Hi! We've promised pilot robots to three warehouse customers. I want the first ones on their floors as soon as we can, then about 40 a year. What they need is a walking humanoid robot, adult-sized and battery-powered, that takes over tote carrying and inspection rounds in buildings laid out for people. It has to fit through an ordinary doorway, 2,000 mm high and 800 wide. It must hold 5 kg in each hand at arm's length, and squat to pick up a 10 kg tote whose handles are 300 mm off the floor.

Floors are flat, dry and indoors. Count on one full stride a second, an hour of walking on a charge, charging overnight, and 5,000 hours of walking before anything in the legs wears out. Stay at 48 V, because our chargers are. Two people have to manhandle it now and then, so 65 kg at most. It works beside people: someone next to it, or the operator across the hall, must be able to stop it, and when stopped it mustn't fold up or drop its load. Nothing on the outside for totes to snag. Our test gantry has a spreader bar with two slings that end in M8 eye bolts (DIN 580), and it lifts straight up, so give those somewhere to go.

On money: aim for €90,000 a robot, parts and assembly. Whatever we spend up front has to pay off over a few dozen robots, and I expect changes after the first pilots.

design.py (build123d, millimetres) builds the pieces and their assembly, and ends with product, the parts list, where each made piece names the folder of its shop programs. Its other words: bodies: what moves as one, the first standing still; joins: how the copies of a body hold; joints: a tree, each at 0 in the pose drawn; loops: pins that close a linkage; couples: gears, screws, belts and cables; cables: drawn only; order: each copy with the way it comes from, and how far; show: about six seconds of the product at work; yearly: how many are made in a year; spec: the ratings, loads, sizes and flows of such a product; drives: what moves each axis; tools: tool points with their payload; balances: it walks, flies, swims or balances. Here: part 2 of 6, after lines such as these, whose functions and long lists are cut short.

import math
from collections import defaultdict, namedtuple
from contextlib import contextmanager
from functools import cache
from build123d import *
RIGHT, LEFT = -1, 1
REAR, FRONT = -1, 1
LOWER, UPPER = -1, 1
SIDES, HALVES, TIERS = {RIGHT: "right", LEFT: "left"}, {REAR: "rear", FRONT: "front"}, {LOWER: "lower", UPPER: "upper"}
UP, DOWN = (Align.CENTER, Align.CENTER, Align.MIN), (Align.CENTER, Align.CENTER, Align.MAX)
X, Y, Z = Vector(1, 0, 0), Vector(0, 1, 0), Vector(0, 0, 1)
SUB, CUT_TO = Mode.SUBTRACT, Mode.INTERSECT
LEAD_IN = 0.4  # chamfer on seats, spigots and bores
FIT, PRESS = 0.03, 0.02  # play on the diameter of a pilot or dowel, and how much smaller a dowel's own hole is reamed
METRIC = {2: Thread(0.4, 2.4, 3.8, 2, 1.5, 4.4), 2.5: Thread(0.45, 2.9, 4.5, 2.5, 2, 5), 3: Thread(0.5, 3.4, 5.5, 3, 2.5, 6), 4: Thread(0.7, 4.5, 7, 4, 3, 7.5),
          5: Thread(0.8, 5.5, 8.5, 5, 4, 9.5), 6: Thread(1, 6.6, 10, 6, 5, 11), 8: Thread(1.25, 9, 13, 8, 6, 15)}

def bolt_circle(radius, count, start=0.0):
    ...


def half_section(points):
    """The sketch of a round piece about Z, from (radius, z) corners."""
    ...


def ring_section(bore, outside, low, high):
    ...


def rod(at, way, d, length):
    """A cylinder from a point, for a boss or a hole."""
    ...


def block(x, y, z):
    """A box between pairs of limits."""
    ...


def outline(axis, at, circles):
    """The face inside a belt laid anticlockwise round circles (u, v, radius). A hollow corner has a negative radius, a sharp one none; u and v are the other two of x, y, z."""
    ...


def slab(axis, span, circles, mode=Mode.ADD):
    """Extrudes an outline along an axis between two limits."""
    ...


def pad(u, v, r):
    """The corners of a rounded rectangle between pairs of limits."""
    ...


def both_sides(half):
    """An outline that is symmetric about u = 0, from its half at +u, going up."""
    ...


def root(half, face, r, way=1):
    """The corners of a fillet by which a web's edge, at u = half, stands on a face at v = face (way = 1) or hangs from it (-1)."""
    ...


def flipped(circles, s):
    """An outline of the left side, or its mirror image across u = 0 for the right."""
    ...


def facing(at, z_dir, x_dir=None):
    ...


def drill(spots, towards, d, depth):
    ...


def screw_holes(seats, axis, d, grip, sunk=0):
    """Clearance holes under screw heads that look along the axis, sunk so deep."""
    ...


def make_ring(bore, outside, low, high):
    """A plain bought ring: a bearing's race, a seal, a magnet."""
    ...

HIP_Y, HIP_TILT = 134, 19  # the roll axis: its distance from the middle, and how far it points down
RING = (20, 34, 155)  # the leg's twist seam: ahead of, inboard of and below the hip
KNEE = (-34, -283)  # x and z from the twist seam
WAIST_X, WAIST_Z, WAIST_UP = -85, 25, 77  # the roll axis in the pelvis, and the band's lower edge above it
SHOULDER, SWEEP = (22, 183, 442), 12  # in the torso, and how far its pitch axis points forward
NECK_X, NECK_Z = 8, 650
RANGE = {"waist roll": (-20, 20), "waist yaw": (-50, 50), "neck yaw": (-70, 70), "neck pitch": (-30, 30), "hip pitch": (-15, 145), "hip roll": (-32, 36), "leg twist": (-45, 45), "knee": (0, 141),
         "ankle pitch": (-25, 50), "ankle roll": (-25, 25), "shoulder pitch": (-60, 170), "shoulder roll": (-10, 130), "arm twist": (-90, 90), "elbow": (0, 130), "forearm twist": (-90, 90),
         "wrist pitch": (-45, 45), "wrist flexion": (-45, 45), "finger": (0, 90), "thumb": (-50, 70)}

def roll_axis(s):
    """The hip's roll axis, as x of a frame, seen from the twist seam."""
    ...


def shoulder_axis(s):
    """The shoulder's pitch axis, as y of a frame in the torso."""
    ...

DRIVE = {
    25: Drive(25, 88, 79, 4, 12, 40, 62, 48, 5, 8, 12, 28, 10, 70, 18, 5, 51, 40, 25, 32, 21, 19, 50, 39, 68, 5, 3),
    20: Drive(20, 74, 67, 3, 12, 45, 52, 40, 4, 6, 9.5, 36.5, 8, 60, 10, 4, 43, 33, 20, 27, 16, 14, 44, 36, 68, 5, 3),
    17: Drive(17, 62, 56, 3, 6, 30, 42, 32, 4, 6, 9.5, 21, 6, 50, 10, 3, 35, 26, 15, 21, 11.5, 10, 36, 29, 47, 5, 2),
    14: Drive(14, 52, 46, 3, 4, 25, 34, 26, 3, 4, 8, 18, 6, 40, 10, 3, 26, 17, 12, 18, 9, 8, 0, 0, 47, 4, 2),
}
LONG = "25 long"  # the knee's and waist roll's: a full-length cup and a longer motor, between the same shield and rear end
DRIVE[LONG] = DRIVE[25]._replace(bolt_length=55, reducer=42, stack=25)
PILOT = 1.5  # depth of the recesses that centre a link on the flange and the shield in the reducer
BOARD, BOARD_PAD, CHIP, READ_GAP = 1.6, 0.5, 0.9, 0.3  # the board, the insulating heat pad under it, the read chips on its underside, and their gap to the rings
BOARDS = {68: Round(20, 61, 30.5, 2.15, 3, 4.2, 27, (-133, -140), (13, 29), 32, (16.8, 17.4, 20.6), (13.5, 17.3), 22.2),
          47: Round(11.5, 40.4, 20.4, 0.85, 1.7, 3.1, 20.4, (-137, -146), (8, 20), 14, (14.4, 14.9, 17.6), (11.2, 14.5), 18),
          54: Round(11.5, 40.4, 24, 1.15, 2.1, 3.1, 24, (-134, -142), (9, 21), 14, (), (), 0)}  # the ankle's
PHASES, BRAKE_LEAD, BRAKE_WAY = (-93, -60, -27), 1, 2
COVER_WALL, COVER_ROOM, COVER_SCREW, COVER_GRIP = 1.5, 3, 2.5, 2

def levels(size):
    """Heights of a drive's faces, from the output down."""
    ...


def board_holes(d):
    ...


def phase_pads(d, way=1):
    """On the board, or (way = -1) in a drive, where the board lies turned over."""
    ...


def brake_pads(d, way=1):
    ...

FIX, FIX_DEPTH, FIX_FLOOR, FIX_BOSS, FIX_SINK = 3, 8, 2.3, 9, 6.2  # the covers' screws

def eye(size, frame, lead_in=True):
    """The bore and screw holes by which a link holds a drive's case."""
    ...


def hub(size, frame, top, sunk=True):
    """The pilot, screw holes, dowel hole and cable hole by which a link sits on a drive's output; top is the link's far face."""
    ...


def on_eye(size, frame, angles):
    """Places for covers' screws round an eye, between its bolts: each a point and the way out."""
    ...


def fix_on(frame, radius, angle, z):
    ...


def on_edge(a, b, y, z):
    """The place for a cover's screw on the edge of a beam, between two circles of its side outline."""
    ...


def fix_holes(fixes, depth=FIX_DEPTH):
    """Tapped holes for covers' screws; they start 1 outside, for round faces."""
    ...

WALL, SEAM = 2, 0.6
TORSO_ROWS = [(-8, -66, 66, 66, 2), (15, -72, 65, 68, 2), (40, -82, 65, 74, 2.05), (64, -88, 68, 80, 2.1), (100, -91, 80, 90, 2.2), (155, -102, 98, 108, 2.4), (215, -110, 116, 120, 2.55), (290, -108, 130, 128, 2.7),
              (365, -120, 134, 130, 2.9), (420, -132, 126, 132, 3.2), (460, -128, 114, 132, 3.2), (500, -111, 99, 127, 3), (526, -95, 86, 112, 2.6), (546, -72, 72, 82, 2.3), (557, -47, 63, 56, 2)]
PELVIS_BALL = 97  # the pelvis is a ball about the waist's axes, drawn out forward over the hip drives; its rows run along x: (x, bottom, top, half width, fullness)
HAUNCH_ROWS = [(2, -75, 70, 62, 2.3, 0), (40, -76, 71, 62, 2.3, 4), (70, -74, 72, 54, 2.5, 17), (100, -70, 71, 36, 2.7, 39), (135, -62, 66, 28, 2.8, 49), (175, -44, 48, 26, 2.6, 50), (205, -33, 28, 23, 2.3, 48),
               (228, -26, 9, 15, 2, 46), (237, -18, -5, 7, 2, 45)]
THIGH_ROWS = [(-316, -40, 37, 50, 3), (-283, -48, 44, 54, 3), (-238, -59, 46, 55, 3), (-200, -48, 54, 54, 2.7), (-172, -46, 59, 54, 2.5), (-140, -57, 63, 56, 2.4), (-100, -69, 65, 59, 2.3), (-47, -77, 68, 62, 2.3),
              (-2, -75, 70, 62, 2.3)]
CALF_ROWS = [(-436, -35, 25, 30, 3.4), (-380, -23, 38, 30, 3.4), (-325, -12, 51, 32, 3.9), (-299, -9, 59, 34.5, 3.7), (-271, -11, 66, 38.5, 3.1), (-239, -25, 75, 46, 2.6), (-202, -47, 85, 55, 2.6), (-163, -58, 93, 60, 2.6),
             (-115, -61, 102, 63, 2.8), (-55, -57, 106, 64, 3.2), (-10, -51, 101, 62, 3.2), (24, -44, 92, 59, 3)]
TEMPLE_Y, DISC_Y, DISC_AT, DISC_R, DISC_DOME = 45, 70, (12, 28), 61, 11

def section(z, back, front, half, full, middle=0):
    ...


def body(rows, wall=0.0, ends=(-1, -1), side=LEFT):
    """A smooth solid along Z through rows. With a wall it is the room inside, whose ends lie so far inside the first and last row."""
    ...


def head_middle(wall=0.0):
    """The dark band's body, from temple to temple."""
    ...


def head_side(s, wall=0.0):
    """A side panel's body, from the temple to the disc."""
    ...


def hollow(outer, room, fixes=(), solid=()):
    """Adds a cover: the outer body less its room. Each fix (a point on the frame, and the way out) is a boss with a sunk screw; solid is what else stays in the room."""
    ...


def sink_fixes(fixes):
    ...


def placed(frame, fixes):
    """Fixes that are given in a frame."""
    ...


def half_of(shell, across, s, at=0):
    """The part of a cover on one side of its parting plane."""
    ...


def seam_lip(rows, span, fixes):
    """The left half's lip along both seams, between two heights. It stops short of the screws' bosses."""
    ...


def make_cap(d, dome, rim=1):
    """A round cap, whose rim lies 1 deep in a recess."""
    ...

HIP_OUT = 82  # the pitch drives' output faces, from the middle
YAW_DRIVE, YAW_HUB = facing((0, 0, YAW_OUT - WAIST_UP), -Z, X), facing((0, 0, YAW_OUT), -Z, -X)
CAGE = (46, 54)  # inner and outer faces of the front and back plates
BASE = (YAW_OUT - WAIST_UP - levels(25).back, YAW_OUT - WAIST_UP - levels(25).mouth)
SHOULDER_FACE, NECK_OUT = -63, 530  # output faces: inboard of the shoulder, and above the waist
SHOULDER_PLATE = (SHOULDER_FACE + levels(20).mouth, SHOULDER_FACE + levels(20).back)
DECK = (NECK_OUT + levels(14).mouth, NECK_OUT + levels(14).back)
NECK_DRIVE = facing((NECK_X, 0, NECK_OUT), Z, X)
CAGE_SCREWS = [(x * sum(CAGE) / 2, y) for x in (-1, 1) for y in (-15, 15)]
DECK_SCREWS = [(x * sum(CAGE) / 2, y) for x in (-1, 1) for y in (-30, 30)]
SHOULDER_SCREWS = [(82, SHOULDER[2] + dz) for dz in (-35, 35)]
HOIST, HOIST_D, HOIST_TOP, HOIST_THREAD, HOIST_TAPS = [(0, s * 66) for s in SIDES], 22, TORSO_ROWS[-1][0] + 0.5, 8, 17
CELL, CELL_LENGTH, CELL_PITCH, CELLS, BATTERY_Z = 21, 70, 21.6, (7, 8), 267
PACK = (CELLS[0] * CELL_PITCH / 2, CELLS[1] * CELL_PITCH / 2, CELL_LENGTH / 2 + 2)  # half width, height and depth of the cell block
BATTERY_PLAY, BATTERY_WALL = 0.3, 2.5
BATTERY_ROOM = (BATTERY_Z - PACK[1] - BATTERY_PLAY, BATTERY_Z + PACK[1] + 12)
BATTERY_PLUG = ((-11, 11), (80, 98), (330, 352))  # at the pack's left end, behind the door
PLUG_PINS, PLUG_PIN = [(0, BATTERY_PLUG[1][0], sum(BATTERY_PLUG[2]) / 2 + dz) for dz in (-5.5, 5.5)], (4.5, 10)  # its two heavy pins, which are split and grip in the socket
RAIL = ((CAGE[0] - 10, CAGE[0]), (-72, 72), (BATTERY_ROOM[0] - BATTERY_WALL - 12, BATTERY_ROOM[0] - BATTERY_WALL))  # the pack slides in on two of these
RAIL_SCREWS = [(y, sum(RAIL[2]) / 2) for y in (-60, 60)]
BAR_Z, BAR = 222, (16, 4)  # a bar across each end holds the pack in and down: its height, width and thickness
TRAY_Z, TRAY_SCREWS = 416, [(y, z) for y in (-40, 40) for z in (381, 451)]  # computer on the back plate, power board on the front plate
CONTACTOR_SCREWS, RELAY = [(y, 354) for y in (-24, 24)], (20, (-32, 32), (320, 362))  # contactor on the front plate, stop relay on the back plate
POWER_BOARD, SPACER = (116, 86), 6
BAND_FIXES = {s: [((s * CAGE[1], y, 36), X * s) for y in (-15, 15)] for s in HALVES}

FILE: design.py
BAND_SADDLE = (63, 400)  # height and radius of the band's upper edge, seen from the front
PLATE_EDGE = 80  # half width of the plates beside the battery
PANEL_FIXES = {s: [((s * CAGE[1], t * y, z), X * s) for t in SIDES for y, z in ((41, 478), (42, 192))] for s in HALVES}  # chest and back come off by themselves
TAB_FIXES = [((s * CAGE[1], 11 - PLATE_EDGE, 236), X * s) for s in HALVES]  # the right flank's tabs, under chest and back
DOOR = (RAIL[2][1] - 0.3, 369)  # the battery slides out to the left, through a door that carries no wires
DOOR_FIXES = [((s * sum(CAGE) / 2, PLATE_EDGE, z), Y) for s, z in ((REAR, 200), (REAR, 315), (FRONT, 250), (FRONT, 315))]
SILL_FIXES, SILL_TAB = [((s * sum(RAIL[0]) / 2, RAIL[1][1], sum(RAIL[2]) / 2), Y) for s in HALVES], [((-CAGE[1], 31, 104), -X)]  # of the flank under the door
COLLAR_FIXES = [((NECK_X - 8, s * 44, DECK[1]), Z) for s in SIDES]
WELL_FIXES = {s: [((x, s * SHOULDER_PLATE[1], t * z), Y * s) for x, z in ((-28, 36), (22, 39.5)) for t in (-1, 1)] for s in SIDES}
FLANK_FIXES = {s: placed(shoulder_axis(s), WELL_FIXES[s]) for s in SIDES}
FLANK_SEAM = [(-66, 30), (-70, 87), (-72, 122), (-80, 158), (-81, 211), (-74, 266), (-74, 314), (-82, 376), (-88, 427), (-80, 471), (-57, 505), (-18, 527), (25, 524), (62, 505), (88, 460), (92, 400), (83, 326),
              (63, 246), (45, 167), (24, 107), (8, 30)]
PANEL_JOINT = 278  # chest, back and right flank are printed in two and bonded here, since the chamber takes 380
COLLAR = (-8, 86, 80)  # middle, half length and half width
COWL_R, COWL_Y = 68, -67
Port = namedtuple("Port", "at out well")  # the floor of a well, and its diameter. The stop buttons are on the chest and, where no tote hides it, on the upper back, clear of both arms
BACK_STOP = Port(Vector(-105, 0, 476), -X, 54)
STOP, SWITCH, CHARGE = Port(Vector(104, 0, 245), X, 54), Port(Vector(20, 94, 138), Y, 24), Port(Vector(-30, 72, 92), Y, 28)
PORT_FLOOR, PORT_THREAD, STOP_TRAVEL, SWITCH_TRAVEL = 3, 16, 4, 2.5
STOP_TABS, SWITCH_TABS = (4.4, 6.66, 34), (4, 0, 33)  # the buttons' solder tabs: from the middle in two directions, and how deep they end
# A fan low in the left flank blows past the battery and then the computer, and the air leaves in front of and behind the left shoulder
FAN, FAN_DEPTH, FAN_BORE, FAN_HUB, FAN_SCREWS = 50, 15, 47.2, 25, [(x, y) for x in (-20, 20) for y in (-20, 20)]
FAN_AT = facing((-20, 76 - FAN_DEPTH, 137), Y, X)
OUTLETS = {half: [(x, y, (z, z + 4)) for z in range(400, 460, 8)] for half, x, y in ((REAR, (-111, -94), (80, 140)), (FRONT, (80, 140), (50, 95)))}


def shoulder_drive(s):
    return facing((0, s * SHOULDER_FACE, 0), Y * s, Z)


def make_torso_base():
    """Holds the waist yaw drive"""
    with BuildPart() as base:
        slab("z", BASE, both_sides([(0, 0, DRIVE[25].od / 2), (CAGE[1] - 3.5, -18, 5), (CAGE[1] - 3.5, 18, 5), (0, 0, DRIVE[25].od / 2)]))
        eye(25, YAW_DRIVE)
        screw_holes([(*p, BASE[0] + 4) for p in CAGE_SCREWS], -Z, 4, 6, 4)
    return base.part


def make_torso_plate():
    """The front plate; the back plate is the same piece turned round"""
    with BuildPart() as plate:
        slab("x", CAGE, both_sides([(23, BASE[1]), (63, 62, -40), (PLATE_EDGE - 14, 186, 14), (PLATE_EDGE + 30, 362, -30), (81, 404, 10), (81, 478, 10), (50, DECK[0])]))
        slab("x", CAGE, both_sides([(0, 70, 10), (36, 168, 10)]), SUB)
        slab("x", CAGE, pad((-58, 58), (205, 266), 12), SUB)
        slab("x", CAGE, pad((-58, 58), (280, 343), 12), SUB)
        slab("x", CAGE, pad((-30, 30), (372, 486), 10), SUB)
        for s in SIDES:
            slab("x", CAGE, pad((s * 47, s * 73), (400, 478), 10), SUB)
        screw_holes([(CAGE[1], s * y, z) for s in SIDES for y, z in SHOULDER_SCREWS], X, 4, 8)
        screw_holes([(CAGE[1], *p) for p in RAIL_SCREWS], X, 4, 8)
        drill([(CAGE[0], *p) for p in TRAY_SCREWS + CONTACTOR_SCREWS], X, 3, 8)
        fix_holes(BAND_FIXES[FRONT] + PANEL_FIXES[FRONT] + [((CAGE[1], s * y, z), X) for (_, y, z), _ in TAB_FIXES[:1] + SILL_TAB for s in SIDES], 8)
        fix_holes([((sum(CAGE) / 2, s * PLATE_EDGE, z), Y * s) for z in sorted({BAR_Z, *(at[2] for at, _ in DOOR_FIXES)}) for s in SIDES])
        for z, towards, screws in ((BASE[1], Z, CAGE_SCREWS), (DECK[0], -Z, DECK_SCREWS)):
            drill([(*p, z) for p in screws[2:]], towards, 4, 13)
    return plate.part


def make_shoulder_plate():
    """Drawn about the left shoulder's axis; the right has the same piece, turned over"""
    (inner, outer), into_torso = SHOULDER_PLATE, shoulder_axis(LEFT).inverse()
    with BuildPart() as plate:
        slab("y", SHOULDER_PLATE, [(-60, -44), (60, -44), (60, 44), (-60, 44)])
        for t in (-1, 1):
            slab("y", (inner, outer + 10), pad((27, 70), (t * 28, t * 60), 4))
            slab("y", (inner - 11, outer), pad((-33, -70), (t * 28, t * 60), 4))
        add(block((-CAGE[0], CAGE[0]), (0, 200), (SHOULDER[2] - 44, SHOULDER[2] + 44)).moved(into_torso), mode=CUT_TO)
        eye(20, shoulder_drive(LEFT))
        fix_holes(WELL_FIXES[LEFT])
        add([rod((s * CAGE[0], *p), X * -s, 4, 11).moved(into_torso) for s in HALVES for p in SHOULDER_SCREWS], mode=SUB)
    return plate.part


def make_neck_deck():
    """Closes the frame, and holds the neck yaw drive and the hoist posts"""
    ears, corners = [(*p, HOIST_D / 2 + 2) for p in HOIST], pad((-CAGE[1], CAGE[1]), (-46, 46), 8)
    with BuildPart() as deck:
        slab("z", DECK, [corners[0], ears[0], *corners[1:3], ears[1], corners[3]])
        eye(14, NECK_DRIVE)
        screw_holes([(*p, DECK[1]) for p in DECK_SCREWS], Z, 4, 6)
        screw_holes([(*p, DECK[0]) for p in HOIST], -Z, HOIST_THREAD, 6)
        fix_holes(COLLAR_FIXES, 6)
    return deck.part


def make_hoist_post():
    """Tapped at one end for the deck's screw, and at the other for the eye bolt"""
    high = HOIST_TOP - DECK[1]
    with BuildPart() as post:
        revolve(half_section([(0, 0), (HOIST_D / 2, 0, LEAD_IN), (HOIST_D / 2, high, LEAD_IN), (0, high)]), Axis.Z)
        drill([(0, 0, 0)], Z, HOIST_THREAD, HOIST_TAPS)
        drill([(0, 0, high)], -Z, HOIST_THREAD, HOIST_TAPS)
    return post.part


def cell_spots():
    """13 in series, 4 in parallel; one of the empty corners takes the socket."""
    return [((i - (CELLS[0] - 1) / 2) * CELL_PITCH, BATTERY_Z + (k - (CELLS[1] - 1) / 2) * CELL_PITCH) for i in range(CELLS[0]) for k in range(CELLS[1]) if 0 < i < CELLS[0] - 1 or 0 < k < CELLS[1] - 1]


def make_cell_block():
    """Bought"""
    w, h, d = PACK
    with BuildPart() as cells:
        add([rod((1 - d, *p), X, CELL, 2 * d - 2) for p in cell_spots()])
        for s in (-1, 1):
            slab("x", (s * (d - 2), s * d), both_sides([(w - CELL_PITCH, BATTERY_Z - h), (w - CELL_PITCH, BATTERY_Z - h + CELL_PITCH), (w, BATTERY_Z - h + CELL_PITCH), (w, BATTERY_Z + h - CELL_PITCH),
                                                        (w - CELL_PITCH, BATTERY_Z + h - CELL_PITCH), (w - CELL_PITCH, BATTERY_Z + h)]))
        add(block((-d, d), (-45, 45), (BATTERY_Z + h - 0.1, BATTERY_Z + h + 10)))  # its management board
        add(block(BATTERY_PLUG[0], (w - CELL_PITCH - 6, BATTERY_PLUG[1][0]), (BATTERY_Z + h - CELL_PITCH, BATTERY_PLUG[2][1])))  # its socket
        drill(PLUG_PINS, -Y, PLUG_PIN[0], PLUG_PIN[1] + 1)
    return cells.part


@cache
def battery_shell():
    (w, _, d), (low, high), face = PACK, BATTERY_ROOM, CAGE[0] - BATTERY_PLAY
    inside, end = w + BATTERY_PLAY, w + BATTERY_PLAY + BATTERY_WALL
    with BuildPart() as shell:
        slab("x", (-face, face), pad((-end, end), (low - BATTERY_WALL, high + BATTERY_WALL), 6))
        slab("x", (-8, 8), pad((inside - 12, end + 30), (238, 326), 12))  # the handle
        slab("x", (-8, 8), pad((end, end + 22), (245, 319), 6), SUB)
        slab("x", (BATTERY_WALL - face, face - BATTERY_WALL), pad((-inside, inside), (low, high), 3.5), SUB)
        add([block((s * d, s * (face - 1)), (y - 1, y + 1), (low - 1, high + 1)) for s in HALVES for y in (-32, 0, 32)])
        for s in SIDES:  # the bars lie in these grooves
            add(block((-30, 30), (s * inside, s * (PLATE_EDGE + 3)), (BAR_Z - BAR[0] / 2 - 3, BAR_Z + BAR[0] / 2 + 3)))
            add(block((-30, 30), (s * PLATE_EDGE, s * 90), (BAR_Z - BAR[0] / 2 - 0.2, BAR_Z + BAR[0] / 2 + 0.2)), mode=SUB)
            add(block(*[(a - BATTERY_PLAY, b + BATTERY_PLAY) for a, b in (BATTERY_PLUG[0], sorted((s * w, s * end)), BATTERY_PLUG[2])]), mode=SUB)  # for the socket, and a vent opposite
    return shell.part


def make_battery_case(half):
    return half_of(battery_shell(), X, half)


def make_battery_plug():
    """Bought: its two heavy leads leave forward, and the charging lead backward"""
    with BuildPart() as plug:
        slab("y", BATTERY_PLUG[1], pad(BATTERY_PLUG[0], BATTERY_PLUG[2], 3))
        add([rod(at, -Y, PLUG_PIN[0] + PRESS, PLUG_PIN[1]) for at in PLUG_PINS])
    return plug.part


def make_battery_rail():
    with BuildPart() as rail:
        add(block(*RAIL))
        drill([(CAGE[0], *p) for p in RAIL_SCREWS], -X, 4, 10)
        fix_holes([((at[0], s * at[1], at[2]), Y * s) for at, _ in SILL_FIXES[1:] for s in SIDES])
    return rail.part


def make_battery_bar():
    with BuildPart() as bar:
        slab("z", (0, BAR[1]), pad((0.2 - CAGE[1], CAGE[1] - 0.2), (-BAR[0] / 2, BAR[0] / 2), 3))
        screw_holes([(s * sum(CAGE) / 2, 0, BAR[1]) for s in HALVES], Z, FIX, BAR[1])
    return bar.part


def make_fan_frame():
    """Bought. It blows toward -z"""
    with BuildPart() as frame:
        slab("z", (0, FAN_DEPTH), pad((-FAN / 2, FAN / 2), (-FAN / 2, FAN / 2), 4))
        drill([(0, 0, 0)], Z, FAN_BORE, FAN_DEPTH)
        drill([(*p, 0) for p in FAN_SCREWS], Z, 4.3, FAN_DEPTH)
        with BuildSketch() as struts:
            Circle(FAN_HUB / 2)
            with PolarLocations(FAN_BORE / 2 - 6, 3):
                Rectangle(13, 3.8)
        extrude(struts.sketch, 2.2)
    return frame.part


def make_fan_rotor():
    """Bought; its blades are drawn flat"""
    low, high = 2.3, FAN_DEPTH - 0.5
    with BuildPart() as rotor:
        slab("z", (low, high), [(0, 0, FAN_HUB / 2)])
        add([block((FAN_HUB / 2 - 2, FAN_BORE / 2 - 1.5), (-0.5, 0.5), (-7, 7)).moved(Rot(Z=360 * k / 7) * Pos(Z=(low + high) / 2) * Rot(X=45)) for k in range(7)])
    return rotor.part


def make_stop_relay():
    """Bought"""
    with BuildPart() as relay:
        slab("x", (-CAGE[1] - RELAY[0], -CAGE[1]), pad(*RELAY[1:], 3))
        screw_holes([(-CAGE[1] - 4, *p) for p in CONTACTOR_SCREWS], -X, 3, 4, RELAY[0])
    return relay.part


def make_computer():
    """A module on its carrier, with heat sink and fan; it stands on z = 0"""
    with BuildPart() as computer:
        slab("z", (0, 8), pad((-46, 46), (-42, 42), 4))
        add([block((x - 1, x + 1), (-38, 38), (7, 28)) for x in range(-32, 33, 8)])
        slab("z", (27, 38), pad((-33, 33), (-33, 33), 5))
        drill([(0, 0, 38)], -Z, 60, 8)
        add(rod((0, 0, 29), Z, 24, 8))
        screw_holes([(y, z - TRAY_Z, 8) for y, z in TRAY_SCREWS], Z, 3, 8)
    return computer.part


def make_power_board():
    """The bare board"""
    with BuildPart() as board:
        slab("z", (0, BOARD), pad((-POWER_BOARD[0] / 2, POWER_BOARD[0] / 2), (-POWER_BOARD[1] / 2, POWER_BOARD[1] / 2), 0))
        drill([(y, z - TRAY_Z, 0) for y, z in TRAY_SCREWS], Z, 3.2, BOARD)
    return board.part


def make_spacer(bore, outside, length):
    return make_ring(bore, outside, 0, length)


def make_contactor():
    """Bought"""
    z = CONTACTOR_SCREWS[0][1]
    with BuildPart() as contactor:
        slab("x", (CAGE[1], CAGE[1] + 4), [(*p, 6) for p in CONTACTOR_SCREWS])
        slab("x", (CAGE[1], CAGE[1] + 36), [(0, z, 17)])
        add([rod((CAGE[1] + 35, y, z), X, 5, 7) for y in (-8, 8)])
        screw_holes([(CAGE[1] + 4, *p) for p in CONTACTOR_SCREWS], X, 3, 4)
    return contactor.part


# The three panel units are bought, for 16 mm holes (IEC 60947-5-1, GX16)
# The panel's face is z = 0 for the two buttons, and its back for the socket. The nuts are drawn on a panel of 2.

def make_stop_body():
    with BuildPart() as body_:
        revolve(half_section([(0, -9.5), (PORT_THREAD / 2, -9.5), (PORT_THREAD / 2, 0), (10, 0), (10, 5, 0.8), (6.7, 5), (6.7, 4 - STOP_TRAVEL), (0, 4 - STOP_TRAVEL)]), Axis.Z)
    return body_.part


def make_stop_head():
    with BuildPart() as head:
        revolve(half_section([(0, 4.2), (6.6, 4.2), (6.6, 13), (15, 13, 1), (15, 27), (0, 27)]), Axis.Z)
        fillet(head.edges().group_by(Axis.Z)[-1], 7)
    return head.part


def make_stop_ring():
    with BuildPart() as ring:
        revolve(ring_section(PORT_THREAD, 20, -6, -2), Axis.Z)
        drill([(*p, -2) for p in bolt_circle(10, 12)], -Z, 2, 4)
    return ring.part


def make_stop_contacts():
    with BuildPart() as contacts:
        slab("z", (-15.5, -9.5), pad((-10, 10), (-10, 10), 2))
        with Locations((0, 0, -15.5)), GridLocations(2 * STOP_TABS[0], 0, 2, 1):
            Box(8.5, 17.8, 12.5, align=DOWN)
        with Locations((0, 0, -STOP_TABS[2])), GridLocations(2 * STOP_TABS[0], 2 * STOP_TABS[1], 2, 2):
            Box(2.8, 0.5, 6, align=UP)
    return contacts.part


def make_switch_body():
    with BuildPart() as body_:
        revolve(half_section([(0, -26), (7, -26), (7, -15), (PORT_THREAD / 2, -15), (PORT_THREAD / 2, 0), (9, 0), (9, 2, 0.8), (6.1, 2), (6.1, -0.6 - SWITCH_TRAVEL), (0, -0.6 - SWITCH_TRAVEL)]), Axis.Z)
        with Locations((0, 0, -SWITCH_TABS[2])), GridLocations(SWITCH_TABS[0], 0, 3, 1):
            Box(0.5, 2.8, 7, align=UP)
    return body_.part


def make_switch_button():
    with BuildPart() as button:
        revolve(half_section([(0, -0.5), (6, -0.5), (6, 2.3, 0.25), (0, 2.3)]), Axis.Z)
    return button.part


def make_panel_nut(low, high):
    with BuildPart() as nut:
        with BuildSketch(Plane.XY.offset(low)) as hexagon:
            RegularPolygon(9, 6, major_radius=False)
            Circle(PORT_THREAD / 2 + 0.04, mode=SUB)
        extrude(hexagon.sketch, high - low)
    return nut.part


def make_charging_socket():
    with BuildPart() as socket:
        revolve(half_section([(0, -7.5), (PORT_THREAD / 2, -7.5), (PORT_THREAD / 2, -2.5), (9.5, -2.5), (9.5, 0), (PORT_THREAD / 2, 0), (PORT_THREAD / 2, 11.5, LEAD_IN), (6.6, 11.5), (6.6, 1), (0, 1)]), Axis.Z)
        add([rod((*p, -12), Z, 1.5, 21.5) for p in bolt_circle(3.8, 4, 45)])
        add(block((-1.1, 1.1), (6, 7.2), (1, 12)), mode=SUB)  # for the plug's key
    return socket.part


@cache
def torso_shell():
    wells = [rod((0, s * (COWL_Y - 4), 0), Y * s, 2 * COWL_R + 8, 70).moved(shoulder_axis(s)) for s in SIDES]
    ports = [rod(at - out * PORT_FLOOR, out, well + 2 * WALL, 50) for at, out, well in (STOP, BACK_STOP, SWITCH, CHARGE)]
    duct = block((-FAN / 2, FAN / 2), (-FAN / 2, FAN / 2), (FAN_DEPTH, 70)).moved(FAN_AT)
    with BuildPart() as shell:
        hollow(body(TORSO_ROWS), body(TORSO_ROWS, WALL, (-1, WALL)), BAND_FIXES[FRONT] + BAND_FIXES[REAR] + COLLAR_FIXES + FLANK_FIXES[LEFT] + FLANK_FIXES[RIGHT] + DOOR_FIXES + SILL_FIXES,
               [*wells, *ports, duct])
    return shell.part


def sink_ports(*ports):
    for at, out, well in ports:
        drill([at], out, well, 50)
        drill([at], -out, PORT_THREAD + 0.4, PORT_FLOOR)


def under_saddle(gap):
    with BuildPart() as saddle:
        slab("x", (-150, 150), [(0, BAND_SADDLE[0] - BAND_SADDLE[1], BAND_SADDLE[1] + gap)])
    return saddle.part


def between_seams(gap):
    """What belongs to the flanks, right through the torso."""
    centre = Vector(0, -200, 300)
    points = [(p := Vector(x, -200, z)) + (p - centre).normalized() * gap + X * math.copysign(gap, x + 30) for x, z in FLANK_SEAM]
    return Solid.extrude(Face(Wire([Edge.make_spline(points), Edge.make_line(points[-1], points[0])])), Y * 400)


def within_collar(gap):
    return Solid.extrude(Face(Wire([Edge.make_ellipse(COLLAR[1] + gap, COLLAR[2] + gap, Plane(origin=(COLLAR[0], 0, DECK[1] + FIX_FLOOR + 1)))])), Z * 60)


def make_waist_band(s):
    with BuildPart() as band:
        add(half_of(torso_shell(), X, s))
        add(under_saddle(0), mode=CUT_TO)
        add(Solid.make_sphere(PELVIS_BALL + 2.5, Plane(origin=(0, 0, -WAIST_UP), z_dir=Y)), mode=SUB)
    return band.part


def largest(part):
    return max(part.solids(), key=lambda solid: solid.volume)


def within_wall(solids):
    """Posts and tabs end in the middle of the torso's wall."""
    return [solid & body(TORSO_ROWS, WALL / 2) for solid in solids]


@cache
def torso_panel(half):
    """The chest or the back, on four posts."""
    with BuildPart() as cut:
        add(half_of(torso_shell(), X, half, COLLAR[0] + half * SEAM / 2))
        add([under_saddle(SEAM), between_seams(SEAM), within_collar(SEAM)], mode=SUB)
    with BuildPart() as panel:
        add(largest(cut.part))
        add(within_wall(rod(at, out, FIX_BOSS + 1, 100) for at, out in PANEL_FIXES[half]))
        sink_fixes(PANEL_FIXES[half])
        add([block(*slot) for slot in OUTLETS[half]], mode=SUB)
        sink_ports(STOP if half == FRONT else BACK_STOP)
    return panel.part


def make_chest(tier):
    return half_of(torso_panel(FRONT), Z, tier, PANEL_JOINT)


def make_back(tier):
    return half_of(torso_panel(REAR), Z, tier, PANEL_JOINT)


@cache
def flank(s):
    with BuildPart() as cut:
        add(half_of(torso_shell(), Y, s, s * 30))
        add(between_seams(0), mode=CUT_TO)
        add(under_saddle(SEAM), mode=SUB)
        add(rod((0, s * (COWL_Y - 1), 0), Y * s, 2 * COWL_R + 3, 70).moved(shoulder_axis(s)), mode=SUB)
        add(rod((0, s * (COWL_Y - 5), 0), Y * s, DRIVE[20].od + 4, 10).moved(shoulder_axis(s)), mode=SUB)
        tabs = SILL_TAB if s == LEFT else TAB_FIXES
        add(within_wall(block((x, x + out.X * FIX_FLOOR), (y - s * 6, s * 150), (z - 9, z + 9)) for (x, y, z), out in tabs))
        add([rod(at, out, METRIC[FIX].clear, FIX_FLOOR) for at, out in tabs], mode=SUB)
    return largest(cut.part)


def make_flank(s, tier):
    return half_of(flank(s), Z, tier, PANEL_JOINT if s == RIGHT else DOOR[1] + SEAM)


def make_sill():
    """The left flank under the door, with the main switch, the charging socket and the fan"""
    with BuildPart() as sill:
        add(half_of(flank(LEFT), Z, LOWER, DOOR[0] - SEAM))
        sink_ports(SWITCH, CHARGE)
        add(rod((0, 0, FAN_DEPTH), Z, FAN_BORE, 60).moved(FAN_AT) & body(TORSO_ROWS, WALL), mode=SUB)
        add([block((x - 1.5, x + 1.5), (-half, half), (FAN_DEPTH, 70)).moved(FAN_AT) for x in range(-15, 16, 5) for half in [round(math.sqrt(22 ** 2 - (abs(x) + 1.5) ** 2))]], mode=SUB)
        add([rod((*p, FAN_DEPTH), Z, TAPPING_PILOT, 8).moved(FAN_AT) for p in FAN_SCREWS], mode=SUB)
    return sill.part


def make_battery_door():
    return half_of(half_of(flank(LEFT), Z, LOWER, DOOR[1]), Z, UPPER, DOOR[0])


# ---------------------------------------------------------------- neck and head

NECK_BASE = TORSO_ROWS[-1][0] - NECK_Z  # heights from the nodding axis
NECK_R, NECK_TOP, NECK_SPIGOT, NECK_SCREW = 41, -22, 30, -80
NECK_HUB, NOD_OUT = facing((0, 0, NECK_OUT - NECK_Z), Z, X), 21
NOD_DRIVE = facing((0, NOD_OUT, 0), Y, X)
NOD = 30
CARRIER = (NOD_OUT - PILOT, NOD_OUT + 6)
CARRIER_SCREWS, PANEL_SCREWS = [(12, 60), (12, 75)], [(-12, 75), (36, 75)]
CAMERA, CAMERA_SCREWS = ((80, 103), (20, 62)), [(60, 33), (60, 49)]
TAPPING, TAPPING_PILOT = 2.9, 2.2
MAGNET, DISC_MAGNETS = (6, 3), bolt_circle(47, 3, 60)  # they hold the discs, which hide the panels' screws


def make_collar():
    top = TORSO_ROWS[-1][0]
    with BuildPart() as collar:
        add(torso_shell())
        add(within_collar(0).fuse(*[rod(at, out, FIX_BOSS + 1, 10) for at, out in COLLAR_FIXES]), mode=CUT_TO)
        add(rod((NECK_X, 0, top - 1), Z, 2 * NECK_SPIGOT, 20))
        drill([(NECK_X, 0, DECK[1])], Z, 2 * NECK_SPIGOT - 14, 80)
        drill([(NECK_X - 40, 0, NECK_Z + NECK_SCREW)], X, TAPPING_PILOT, 80)
        drill([(*p, DECK[1]) for p in HOIST], Z, HOIST_D + 0.6, 60)
    return collar.part


def neck_profile(wall):
    with BuildSketch(Plane.XZ) as profile:
        with BuildLine():
            Polyline((NECK_R - wall, -60), (NECK_R - wall, NECK_TOP), (0, NECK_TOP), (0, NECK_BASE), (54 - 1.5 * wall, NECK_BASE))
            TangentArc((NECK_R - wall, -60), (54 - 1.5 * wall, NECK_BASE), tangent=(0, -1))
        make_face()
    return profile.sketch


def make_neck_cover():
    """One of two equal halves."""
    with BuildPart() as cover:
        hollow(Solid.revolve(neck_profile(0).face(), 180, Axis.Z), Solid.revolve(neck_profile(WALL).face(), 180, Axis.Z), [((0, NECK_SPIGOT, NECK_SCREW), Y)])
    return cover.part


def make_neck_post():
    """From the neck yaw drive to the nodding drive"""
    low = NECK_OUT - NECK_Z
    with BuildPart() as post:
        slab("z", (low - PILOT, low + 6), [(0, 0, 21)])
        slab("y", (NOD_OUT + levels(14).mouth, NOD_OUT + levels(14).back), both_sides([*root(15, low + 6, 5), (35, -42, -20), (0, 0, DRIVE[14].od / 2)]))
        slab("y", (-3, 3), pad((-7, 7), (low + 6, low + 30), 4.5), SUB)  # the cable comes out here
        hub(14, NECK_HUB, 8, sunk=False)
        eye(14, NOD_DRIVE)
    return post.part


def make_head_carrier():
    """Carries the camera and the head's covers"""
    with BuildPart() as carrier:
        slab("y", CARRIER, [(0, 0, 21), (*CAMERA_SCREWS[0], 7), (*CAMERA_SCREWS[1], 7), (*CARRIER_SCREWS[1], 7)])
        slab("y", CARRIER, [(18, 38, 10), (42, 40, 8)], SUB)
        hub(14, NOD_DRIVE, 6)
        screw_holes([(x, CARRIER[1] - 3, z) for x, z in CARRIER_SCREWS + CAMERA_SCREWS], Y, 3, 4.5, 3)
    return carrier.part


def make_depth_camera():
    """Bought"""
    (rear, front), z = CAMERA[0], sum(CAMERA[1]) / 2
    with BuildPart() as camera:
        slab("x", CAMERA[0], pad((-CARRIER[0], CARRIER[0]), CAMERA[1], 4))
        add(block((CAMERA_SCREWS[0][0] - 5, rear + 1), (CARRIER[0] - 7, CARRIER[0]), (z - 14, z + 14)))  # its mounting lug
        drill([(front, y, z) for y in (-9, 9)], -X, 9, 1)
        drill([(x, CARRIER[0], z) for x, z in CAMERA_SCREWS], -Y, 3, 7)
    return camera.part


def neck_opening():
    """Room for the neck when the head nods."""
    reach = lambda z: NECK_R / math.cos(math.radians(NOD)) - NECK_R - z * math.tan(math.radians(NOD))
    return Solid.make_loft([outline("z", z, [(-reach(z), 0, NECK_R + 1), (reach(z), 0, NECK_R + 1)]).outer_wire() for z in (-70, -2)], True)


def make_head_band():
    beam = [block((-110, 120), (-4, 4), (70, 80)), block((5, 19), (-3, CARRIER[0]), (53, 82)), *[rod((x, -DISC_Y, z), Y, FIX_BOSS, 2 * DISC_Y) for x, z in PANEL_SCREWS]]
    with BuildPart() as band:
        hollow(head_middle(), head_middle(WALL), solid=beam)
        add(neck_opening(), mode=SUB)
        flare = half_section([(0, NECK_BASE - 20), (66, NECK_BASE - 20), (66, NECK_BASE + 1), (55.5, NECK_BASE + 1), (NECK_R + 2, -72), (0, -72)])
        revolve(flare.moved(Rot(Y=-NOD)), Axis.Z.located(Rot(Y=-NOD)), mode=SUB)  # the chin clears the collar
        drill([(x, CARRIER[0], z) for x, z in CARRIER_SCREWS], -Y, TAPPING_PILOT, 12)
        for s in SIDES:
            drill([(x, s * TEMPLE_Y, z) for x, z in PANEL_SCREWS], Y * -s, TAPPING_PILOT, 12)
        slab("x", (CAMERA[0][1], 130), [(y, sum(CAMERA[1]) / 2, 8) for y in (-11, 11)], SUB)  # the camera's window
    return band.part


def disc_seat(s):
    return facing((DISC_AT[0], s * (DISC_Y - 1), DISC_AT[1]), Y * s, Z)


def magnet_pockets(frame, way):
    add([rod((*p, 0), way, MAGNET[0] + 0.1, MAGNET[1]).moved(frame) for p in DISC_MAGNETS], mode=SUB)


def make_head_panel(s):
    seat = disc_seat(s)
    with BuildPart() as panel:
        hollow(head_side(s), head_side(s, WALL), [((x, s * TEMPLE_Y, z), Y * s) for x, z in PANEL_SCREWS], [rod((*p, 0), -Z, 10, MAGNET[1] + 1.5).moved(seat) for p in DISC_MAGNETS])
        add([rod((0, 0, 0), Z, 2 * DISC_R + 0.6, 5).moved(seat), rod((0, 0, -5), Z, 80, 10).moved(seat)], mode=SUB)
        add(block((-DISC_R - 4, 4 - DISC_R), (-6, 6), (-1, 5)).moved(seat), mode=SUB)  # for a fingernail
        magnet_pockets(seat, -Z)
    return panel.part


def make_head_disc():
    with BuildPart() as disc:
        add(make_cap(2 * DISC_R, DISC_DOME))
        magnet_pockets(Location(), Z)
    return disc.part


def make_magnet():
    with BuildPart() as magnet:
        revolve(half_section([(0, 0), (MAGNET[0] / 2, 0, 0.2), (MAGNET[0] / 2, MAGNET[1], 0.2), (0, MAGNET[1])]), Axis.Z)
    return magnet.part


# ---------------------------------------------------------------- hip and thigh
# Hip pieces are drawn for the left leg, with x along the roll axis.

ROLL_OUT = -32  # the roll drive's output face, behind the pitch axis
PITCH_HUB, ROLL_DRIVE = facing((0, HIP_OUT - HIP_Y, 0), Y, X), facing((ROLL_OUT, 0, 0), X, -Z)

ROLL_EYE = (ROLL_OUT + levels(25).mouth, ROLL_OUT + levels(25).back)
HIP_ARM, HIP_ARM_TOP = 28, 7  # half width of the bracket's arm, and its thickness over the pitch output
DRUM_FIXES, DRUM_LENGTH, DRUM_R, DRUM_TAIL = on_eye(25, ROLL_DRIVE, (0, 180)), 56, 49, 100
HIP_BOSS, HIP_BOSS_FRONT = 68, -6  # the small drum ahead of the large one
TWIST_OUT, TWIST_GRIP, TWIST_HUB_R = 5, 12, 35
TWIST_DRIVE = facing((0, 0, TWIST_OUT), Z, X)
TWIST_EYE = (TWIST_OUT + levels(25).mouth, TWIST_OUT + levels(25).back)
WEB, RING_HIGH = (-63, -49), 3.4
HORN, BEAM_Y = (47, 62), 14
HORN_SCREWS = [(s * sum(HORN) / 2, y) for s in (-1, 1) for y in (-7, 7)]
KNEE_OUT = 46
KNEE_DRIVE, KNEE_HUB = facing((KNEE[0], KNEE_OUT, KNEE[1]), Y, X), facing((0, KNEE_OUT, 0), Y, X)
KNEE_BEND, KNEE_R, KNEE_Y = 141, 53, 62
CUFF_TOP = ((-80, -178), (80, -143))  # the slanted seam between thigh and knee cuff
THIGH_FRONT = [(14, -225, 18), (HORN[1] - 20, -75, 20)]  # the beam's front edge. Each half of a leg's cover is screwed to its beam at both seams
THIGH_FIXES = {s: [((-HORN[1], s * 7, -62), -X), ((-40, s * 7, -135), -X), ((HORN[1], s * 7, -62), X), on_edge(*THIGH_FRONT, s * 7, -128)] for s in SIDES}
CUFF_FIXES = {s: [((-30, s * 7, z), -X) for z in (-186, -206)] + [on_edge(*THIGH_FRONT, s * 7, z) for z in (-165, -220)] for s in SIDES}


def make_hip_bracket():
    """From the pitch drive's output to the roll drive"""
    inner = HIP_OUT - HIP_Y - PILOT
    arm = (inner, inner + PILOT + HIP_ARM_TOP)
    with BuildPart() as bracket:
        slab("y", arm, [(0, 0, 35), (-45, HIP_ARM + 12, -12), (ROLL_EYE[0], HIP_ARM), (ROLL_EYE[0], -HIP_ARM), (-45, -HIP_ARM - 12, -12)])
        slab("x", ROLL_EYE, [(0, 0, DRIVE[25].od / 2), (-42, HIP_ARM + 6, -6), (inner, HIP_ARM), (inner, -HIP_ARM), (-42, -HIP_ARM - 6, -6)])
        hub(25, PITCH_HUB, HIP_ARM_TOP)
        eye(25, ROLL_DRIVE)
        fix_holes(DRUM_FIXES, 10)
    return bracket.part


def make_hip_drum():
    middle, bore = sum(ROLL_EYE) / 2, DRIVE[25].od / 2 + 0.3
    with BuildPart() as drum:
        slab("x", (middle - DRUM_LENGTH / 2, middle + DRUM_LENGTH / 2), both_sides([(20, 12 - DRUM_TAIL, 12), (0, 0, DRUM_R)]))
        fillet(drum.faces().filter_by(Axis.X).edges(), 3)
        slab("x", (-120, 0), [(0, 0, bore)], SUB)
        add([rod(at, out, FIX_BOSS, 2) for at, out in DRUM_FIXES])
        slab("x", (middle + 6, middle + DRUM_LENGTH / 2 - 3), both_sides([(20, 12 - DRUM_TAIL, 9), (27, -30, 10)]), SUB)
        slab("x", (middle - 6, middle - DRUM_LENGTH / 2 + 3), both_sides([(20, 12 - DRUM_TAIL, 9), (27, -30, 10)]), SUB)
        add(block((-120, 0), (-60, -20), (-45, 45)), mode=SUB)  # open toward the bracket's arm
        sink_fixes(DRUM_FIXES)
    return drum.part


def haunch_fixes(s, half):
    return [((WEB[0], half * y, z), -X) for y, z in ((14, 12), (9, 40))] + [fix_on(TWIST_DRIVE, TWIST_HUB_R, half * 11, TWIST_GRIP / 2)]


def make_thigh_bracket(s):
    """From the roll output down to the twist output. Its head leans with the roll axis"""
    low, roll, lean, back = TWIST_OUT - PILOT, roll_axis(s), math.radians(HIP_TILT), ROLL_OUT - PILOT
    on_face = lambda face, x: (x, RING[2] + ((x + RING[0]) * math.cos(lean) - face) / math.sin(lean))
    profile = [(WEB[0], low), (WEB[1], low), on_face(HIP_BOSS_FRONT, WEB[1]), on_face(HIP_BOSS_FRONT, 0), on_face(back, -30), on_face(back, WEB[0])]
    front = flipped([(-56, -190), (-12, -190), (8, -130, -20), (-16, -86, 24), (0, 0, HIP_BOSS / 2), (-36, -60, -20), (-28, -128, 28)], s)
    with BuildPart() as bracket:
        slab("y", (-80, 80), profile)
        add(Solid.extrude(outline("x", -60, front), X * 120).moved(roll), mode=CUT_TO)
        slab("z", (low, TWIST_OUT + TWIST_GRIP), [(0, 0, TWIST_HUB_R), (-31, 28, -6), (WEB[0], 22), (WEB[0], -22), (-31, -28, -6)])
        hub(25, roll * ROLL_DRIVE * Rot(Z=180), HIP_BOSS_FRONT - ROLL_OUT)
        hub(25, TWIST_DRIVE, TWIST_GRIP, sunk=False)
        fix_holes(haunch_fixes(s, LEFT) + haunch_fixes(s, RIGHT))
    return bracket.part


@cache
def haunch_shell(s):
    roll = roll_axis(s)
    inward = roll * Rot(X=-s * RANGE["hip roll"][0])
    dent = lambda wall: rod((0, s * (HIP_OUT - HIP_Y + HIP_ARM_TOP + 3 + wall), 0), Y * -s, DRIVE[25].od + 4 + 2 * wall, 100).moved(inward)  # for the pitch drive, when the leg swings in
    with BuildPart() as shell:
        hollow(body(HAUNCH_ROWS, side=s) - dent(0), body(HAUNCH_ROWS, WALL, (-1, WALL), s) - dent(WALL), haunch_fixes(s, LEFT) + haunch_fixes(s, RIGHT))
        add(rod((ROLL_OUT - 1, 0, 0), -X, 2 * DRUM_TAIL + 12, 80).moved(roll), mode=SUB)
        add(Solid.extrude(outline("y", -100, pad((-70, HIP_BOSS_FRONT + 5), (-HIP_BOSS / 2 - 4, HIP_BOSS / 2 + 4), 12)), Y * 200).moved(roll), mode=SUB)
        add(block((WEB[0] - 0.5, WEB[1] + 1), (s * -30, s * 40), (50, 130)), mode=SUB)  # the bracket's web comes up here
        add([block((WEB[0] - 0.5, -35), (0, s * y), (z, 135)) for y, z in ((40, 88), (60, 116))], mode=SUB)
    return shell.part


def make_haunch(s, half):
    return largest(half_of(haunch_shell(s), Y, half))


def make_thigh_ring():
    """One of two equal halves, each bonded to its shell."""
    _, back, front, half, full = THIGH_ROWS[-1]
    with BuildPart() as ring:
        extrude(Face(section(-RING_HIGH / 2, back, front, half, full)), RING_HIGH, dir=Z)
        extrude(Face(section(-RING_HIGH / 2, back + 7, front - 7, half - 7, full)), RING_HIGH, dir=Z, mode=SUB)
    return half_of(ring.part, Y, LEFT)


def make_twist_plate():
    """Holds the leg twist drive"""
    with BuildPart() as plate:
        slab("z", TWIST_EYE, both_sides([(0, 0, DRIVE[25].od / 2), (HORN[1] - 4, 4 - BEAM_Y, 4), (HORN[1] - 4, BEAM_Y - 4, 4), (0, 0, DRIVE[25].od / 2)]))
        eye(25, TWIST_DRIVE)
        screw_holes([(*p, TWIST_EYE[1]) for p in HORN_SCREWS], Z, 5, 10)
    return plate.part


def make_thigh_beam():
    """From the twist drive to the knee drive"""
    top, (x, z), eye_y = TWIST_EYE[0], KNEE, (KNEE_OUT + levels(LONG).mouth, KNEE_OUT + levels(LONG).back)
    with BuildPart() as beam:
        slab("y", (-BEAM_Y, BEAM_Y), [(x, z, DRIVE[25].od / 2), *THIGH_FRONT, (HORN[1], top), (HORN[0], top), (HORN[0] - 14, -78, -14), (14 - HORN[0], -78, -14), (-HORN[0], top), (-HORN[1], top),
                                      (20 - HORN[1], -85, 20), (-50, -122, -10), (-30, -145, 10), (-40, -170, -10), (-40, -228, -10)])
        for span in ((-BEAM_Y, eye_y[0]), (eye_y[1], BEAM_Y)):
            slab("y", span, [(x, z, DRIVE[25].od / 2 + 1.5), (x + 42, z - 5, 16)], SUB)
        for s in SIDES:
            slab("y", (s * 2.5, s * BEAM_Y), [(-8, -222, 11), (11, -218, 11), (32, -112, 11), (-18, -112, 11)], SUB)
        eye(LONG, KNEE_DRIVE)
        drill([(*p, top) for p in HORN_SCREWS], -Z, 5, 14)
        fix_holes([fix for s in SIDES for fix in THIGH_FIXES[s] + CUFF_FIXES[s]])
    return beam.part


@cache
def thigh_half(s):
    """White shell and dark cuff in one."""
    fixes = THIGH_FIXES[s] + CUFF_FIXES[s]
    with BuildPart() as shell:
        hollow(body(THIGH_ROWS), body(THIGH_ROWS, WALL), fixes)
    with BuildPart() as half:
        add(half_of(shell.part, Y, s))
        if s == LEFT:
            add(seam_lip(THIGH_ROWS, (THIGH_ROWS[1][0] - 20, THIGH_ROWS[-1][0] - 3), fixes))
    return half.part


def make_thigh_shell(s):
    with BuildPart() as shell:
        add(thigh_half(s))
        slab("y", (-80, 80), [*CUFF_TOP, (80, 10), (-80, 10)], CUT_TO)
    return shell.part


def make_knee_cuff(s):
    x, z = KNEE
    with BuildPart() as cuff:
        add(thigh_half(s))
        slab("y", (-80, 80), [(-80, z + 62), (x, z + 30), (x, z - 20), (80, z - 32), *[(u, v - SEAM) for u, v in CUFF_TOP[::-1]]], CUT_TO)
        slab("y", (-80, 80), [(x, z, KNEE_R + 2.5)], SUB)
    return cuff.part


# ---------------------------------------------------------------- shank and foot

SHIN_Y = 9
CHEEK, CHEEK_SCREWS = (KNEE_OUT - PILOT, KNEE_OUT + 10), [(x, -62) for x in (13, 28, 43)]
CHEEK_DOWELS, KEY_PIN = [(9.5, -70.5), (46.5, -53.5)], 6  # they carry the knee's torque
CALF_TOP = [(-80, -52), (-9, -60), (46, -38, 22), (71, -14), (71, 60), (-80, 60)]  # the cut that bares the knee disc
SLEEVE_TOP, SLEEVE_END = ((-20, -327), (70, -320)), ((-50, -425), (40, -429))
SHIN_BACK, SHIN_FRONT = [(-31, -175, 15), (2, -262, -18)], [(54, -330, -20), (50, -200, 22), (66, -105, 20), (58, -60, 12)]  # of the beam's outline
CALF_FIXES = {s: [((-46, s * 5, -125), -X), ((-46, s * 5, -165), -X), on_edge(*SHIN_BACK, s * 5, -215), *[on_edge(*SHIN_FRONT[k:k + 2], s * 5, z) for k, z in enumerate((-305, -190, -70))]] for s in SIDES}
SHIN_EAR = (-10, -345)  # it reaches back between the push rods, so that the sleeve's bosses pass behind them
SLEEVE_FIXES = {s: [((34, s * 5, z), X) for z in (-340, -355)] + [((SHIN_EAR[0], s * 5, SHIN_EAR[1]), -X)] for s in SIDES}
DISC_FOOT = ((4, 56), (-75.5, -49))  # by which a knee disc is screwed on, under the calf
DISC_RIB, DISC_RIB_ARC = (3, 16), (-130, 35)  # it runs from the right disc's foot round the knee's motor, where the cable never comes
DISC_FIXES = {LEFT: [((x, CHEEK[1], z), Y) for x, z in ((20.5, -71), (35.5, -71), (36, -40))], RIGHT: [((x, -SHIN_Y, z), -Y) for x, z in ((20.5, -71), (35.5, -71), (51, -68))]}
HANGER, LUG = (46, 29, -88), (-29, 16, 3)  # the rod ends: in the shank, and in the foot, where their lever is longest over the stance
BALL_WIDTH, BALL_D, JOURNAL, ROOT, ROD_END, ROD_EYE = 10, 16, 8, 0.5, 13, 11  # ROOT: the radius at the foot of each journal
HANGER_AXLE, LUG_SLEEVE, LUG_Y, LUG_R, AXLE_SCREW, BALL_WASHER = 14, 11, 6.5, 9, 5, (5.3, 11, 2)
ANKLE_BOARD, ANKLE_BOARD_AT, ANKLE_SPACER = 54, (-18, -145), 3
SUPPLY_PLUGS, ENCODER_PLUG, SENSOR_PLUG = [(21, 59), (21, 180)], (22, 28), (21.5, 93)  # radius and angle of its upright sockets
LEAD_BRIDGE = (3.2, 6)  # its underside and top, above the board
FORK_Y, FORK_SCREWS, FORK_DOWEL = (SHIN_Y, SHIN_Y + 8), [(20, -382), (16, -402)], (18, -392)
CROSS_X, CROSS_D, TRUNNION, ROLL_PIN = 9, 24, 8, 6
BUSH_WALL, BUSH_PLAY, TRUNNION_BUSH, ROLL_BUSH = 1, 0.05, (15, 7.5), (12, 8)  # flange and length of the bushes, whose flanges take the thrust along both axes
POST = (CROSS_X + BUSH_PLAY + BUSH_WALL, CROSS_X + BUSH_PLAY + BUSH_WALL + 9)
YOKE_BASE, SENSOR, FOOT_PLATE, SOLE = (-28, -20), (-54, -28), (-61, -54), 5
SENSOR_D, SENSOR_SCREWS = 50, [(x, y) for x in (-12, 12) for y in (-15, 15)]
SHOE_SCREWS = [(100, -20), (100, 20), (-78, 0)]


def ankle_board_holes():
    return [(ANKLE_BOARD_AT[0] + x, ANKLE_BOARD_AT[1] + y) for x, y in board_holes(ANKLE_BOARD)]


def ankle_board_top(t):
    """Each board is turned so that the motor's pads lie at the back, furthest from their pusher."""
    return facing((ANKLE_BOARD_AT[0], t * (SHIN_Y + ANKLE_SPACER + BOARD), ANKLE_BOARD_AT[1]), Y * t, X) * Rot(Z=-120)


def make_lead_bridge():
    """It stands on two of the board's screws. The pusher's leads are potted in its holes with silicone, so that no pull reaches their pads"""
    b, feet, (low, top) = BOARDS[ANKLE_BOARD], board_holes(ANKLE_BOARD)[::2], LEAD_BRIDGE
    with BuildPart() as bridge:
        with BuildSketch(Plane.XY.offset(low)) as band:
            SlotArc(Edge.make_circle(b.rim - 1, start_angle=b.brake_angles[1], end_angle=0), 8)
        extrude(band.sketch, top - low)
        add([rod((*p, 0), Z, 6.5, top) for p in feet])
        screw_holes([(*p, top) for p in feet], Z, COVER_SCREW, top)
        drill([(*p, low) for p in phase_pads(ANKLE_BOARD)], Z, b.lead + 0.5, top)
        drill([(*p, low) for p in brake_pads(ANKLE_BOARD)], Z, BRAKE_WAY, top)
    return bridge.part


def make_knee_cheek():
    """From the knee drive's output to the shin beam"""
    with BuildPart() as cheek:
        slab("y", CHEEK, [(0, 0, 35), (-8, -50, -12), (10, -70, 6), (46, -70, 6), (46, -45, 6)])
        slab("y", (SHIN_Y, CHEEK[1]), pad((4, 52), (-76, -48), 6))
        hub(25, KNEE_HUB, 10)
        slab("y", (CHEEK[1] - 4, CHEEK[1]), [(0, 0, 4), (*bolt_circle(40, 1, 225)[0], 4)], SUB)  # the cable's groove
        screw_holes([(x, SHIN_Y + 15, z) for x, z in CHEEK_SCREWS], Y, 6, 15, CHEEK[1])
        drill([(x, SHIN_Y, z) for x, z in CHEEK_DOWELS], Y, KEY_PIN + FIT, 9.5)
        fix_holes(DISC_FIXES[LEFT], 12)
    return cheek.part


def make_shin_beam():
    """Carries the ankle, its two drives and their boards"""
    tip, high = SHIN_EAR
    ear = [(7, high + 11, -6), (tip + 2, high + 3, 2), (tip + 2, high - 3, 2), (5, high - 11, -6)]
    with BuildPart() as beam:
        slab("y", (-SHIN_Y, SHIN_Y), [(8, -54, 6), (-10, -70, -12), (-31, -115, 15), *SHIN_BACK, *ear, (11, -407, 5), (21, -407, 5), (24, -362, 10), *SHIN_FRONT])
        slab("y", (-SHIN_Y, SHIN_Y), [(12, -200, 11), (36, -204, 11), (56, -113, 11), (30, -113, 11)], SUB)  # the two drives hang in this window
        for s in SIDES:
            slab("y", (s * 2.5, s * SHIN_Y), [(36, -290, 5), (44, -234, 12), (22, -230, 8)], SUB)
            slab("y", (s * 4, s * SHIN_Y), [(14, -227, 8), (30, -227, 8), (34, -200, 8), (14, -200, 8)], SUB)  # for the barrel round each nut
        drill([(x, -SHIN_Y, z) for x, z in CHEEK_SCREWS], Y, 6, 2 * SHIN_Y)
        drill([(x, -SHIN_Y, z) for x, z in (*CHEEK_DOWELS, FORK_DOWEL)], Y, KEY_PIN - PRESS, 2 * SHIN_Y)
        drill([(HANGER[0], -SHIN_Y, HANGER[2])], Y, HANGER_AXLE, 2 * SHIN_Y)
        drill([(x, -SHIN_Y, z) for x, z in FORK_SCREWS], Y, METRIC[5].clear, 2 * SHIN_Y)
        drill([(x, -SHIN_Y, z) for x, z in ankle_board_holes()], Y, 2.5, 2 * SHIN_Y)
        drill([(ANKLE_BOARD_AT[0], -SHIN_Y, ANKLE_BOARD_AT[1])], Y, 11, 2 * SHIN_Y)  # for the cable between the two boards
        fix_holes([fix for s in SIDES for fix in CALF_FIXES[s] + SLEEVE_FIXES[s]] + DISC_FIXES[RIGHT])
    return beam.part


def bent_cuff():
    """Room for the back of the thigh, as it lies in the shank at full bend."""
    bent = (Pos(KNEE[0], 0, KNEE[1]) * Rot(Y=KNEE_BEND)).inverse()
    return Solid.extrude(Face(section(-240, -53, 40, 60, 2.9)), Z * 140).moved(bent)


@cache
def calf_half(s):
    """White calf and dark ankle sleeve in one."""
    fixes = CALF_FIXES[s] + SLEEVE_FIXES[s]
    with BuildPart() as shell:
        hollow(body(CALF_ROWS), body(CALF_ROWS, WALL), fixes)
    with BuildPart() as half:
        add(half_of(shell.part, Y, s))
        if s == LEFT:
            add(seam_lip(CALF_ROWS, (CALF_ROWS[1][0] - 20, CALF_ROWS[-1][0] - 3), fixes))
    return half.part


def make_calf(s):
    with BuildPart() as calf:
        add(calf_half(s))
        slab("y", (-80, 80), [(-90, SLEEVE_TOP[0][1]), *SLEEVE_TOP, (130, SLEEVE_TOP[1][1]), (130, 60), (-90, 60)], CUT_TO)
        slab("y", (-80, 80), CALF_TOP, SUB)
        add(bent_cuff(), mode=SUB)
    return calf.part


def disc_face(s):
    """Where the knee disc's inner face lies."""
    return s * (CHEEK[1] + 1.8)
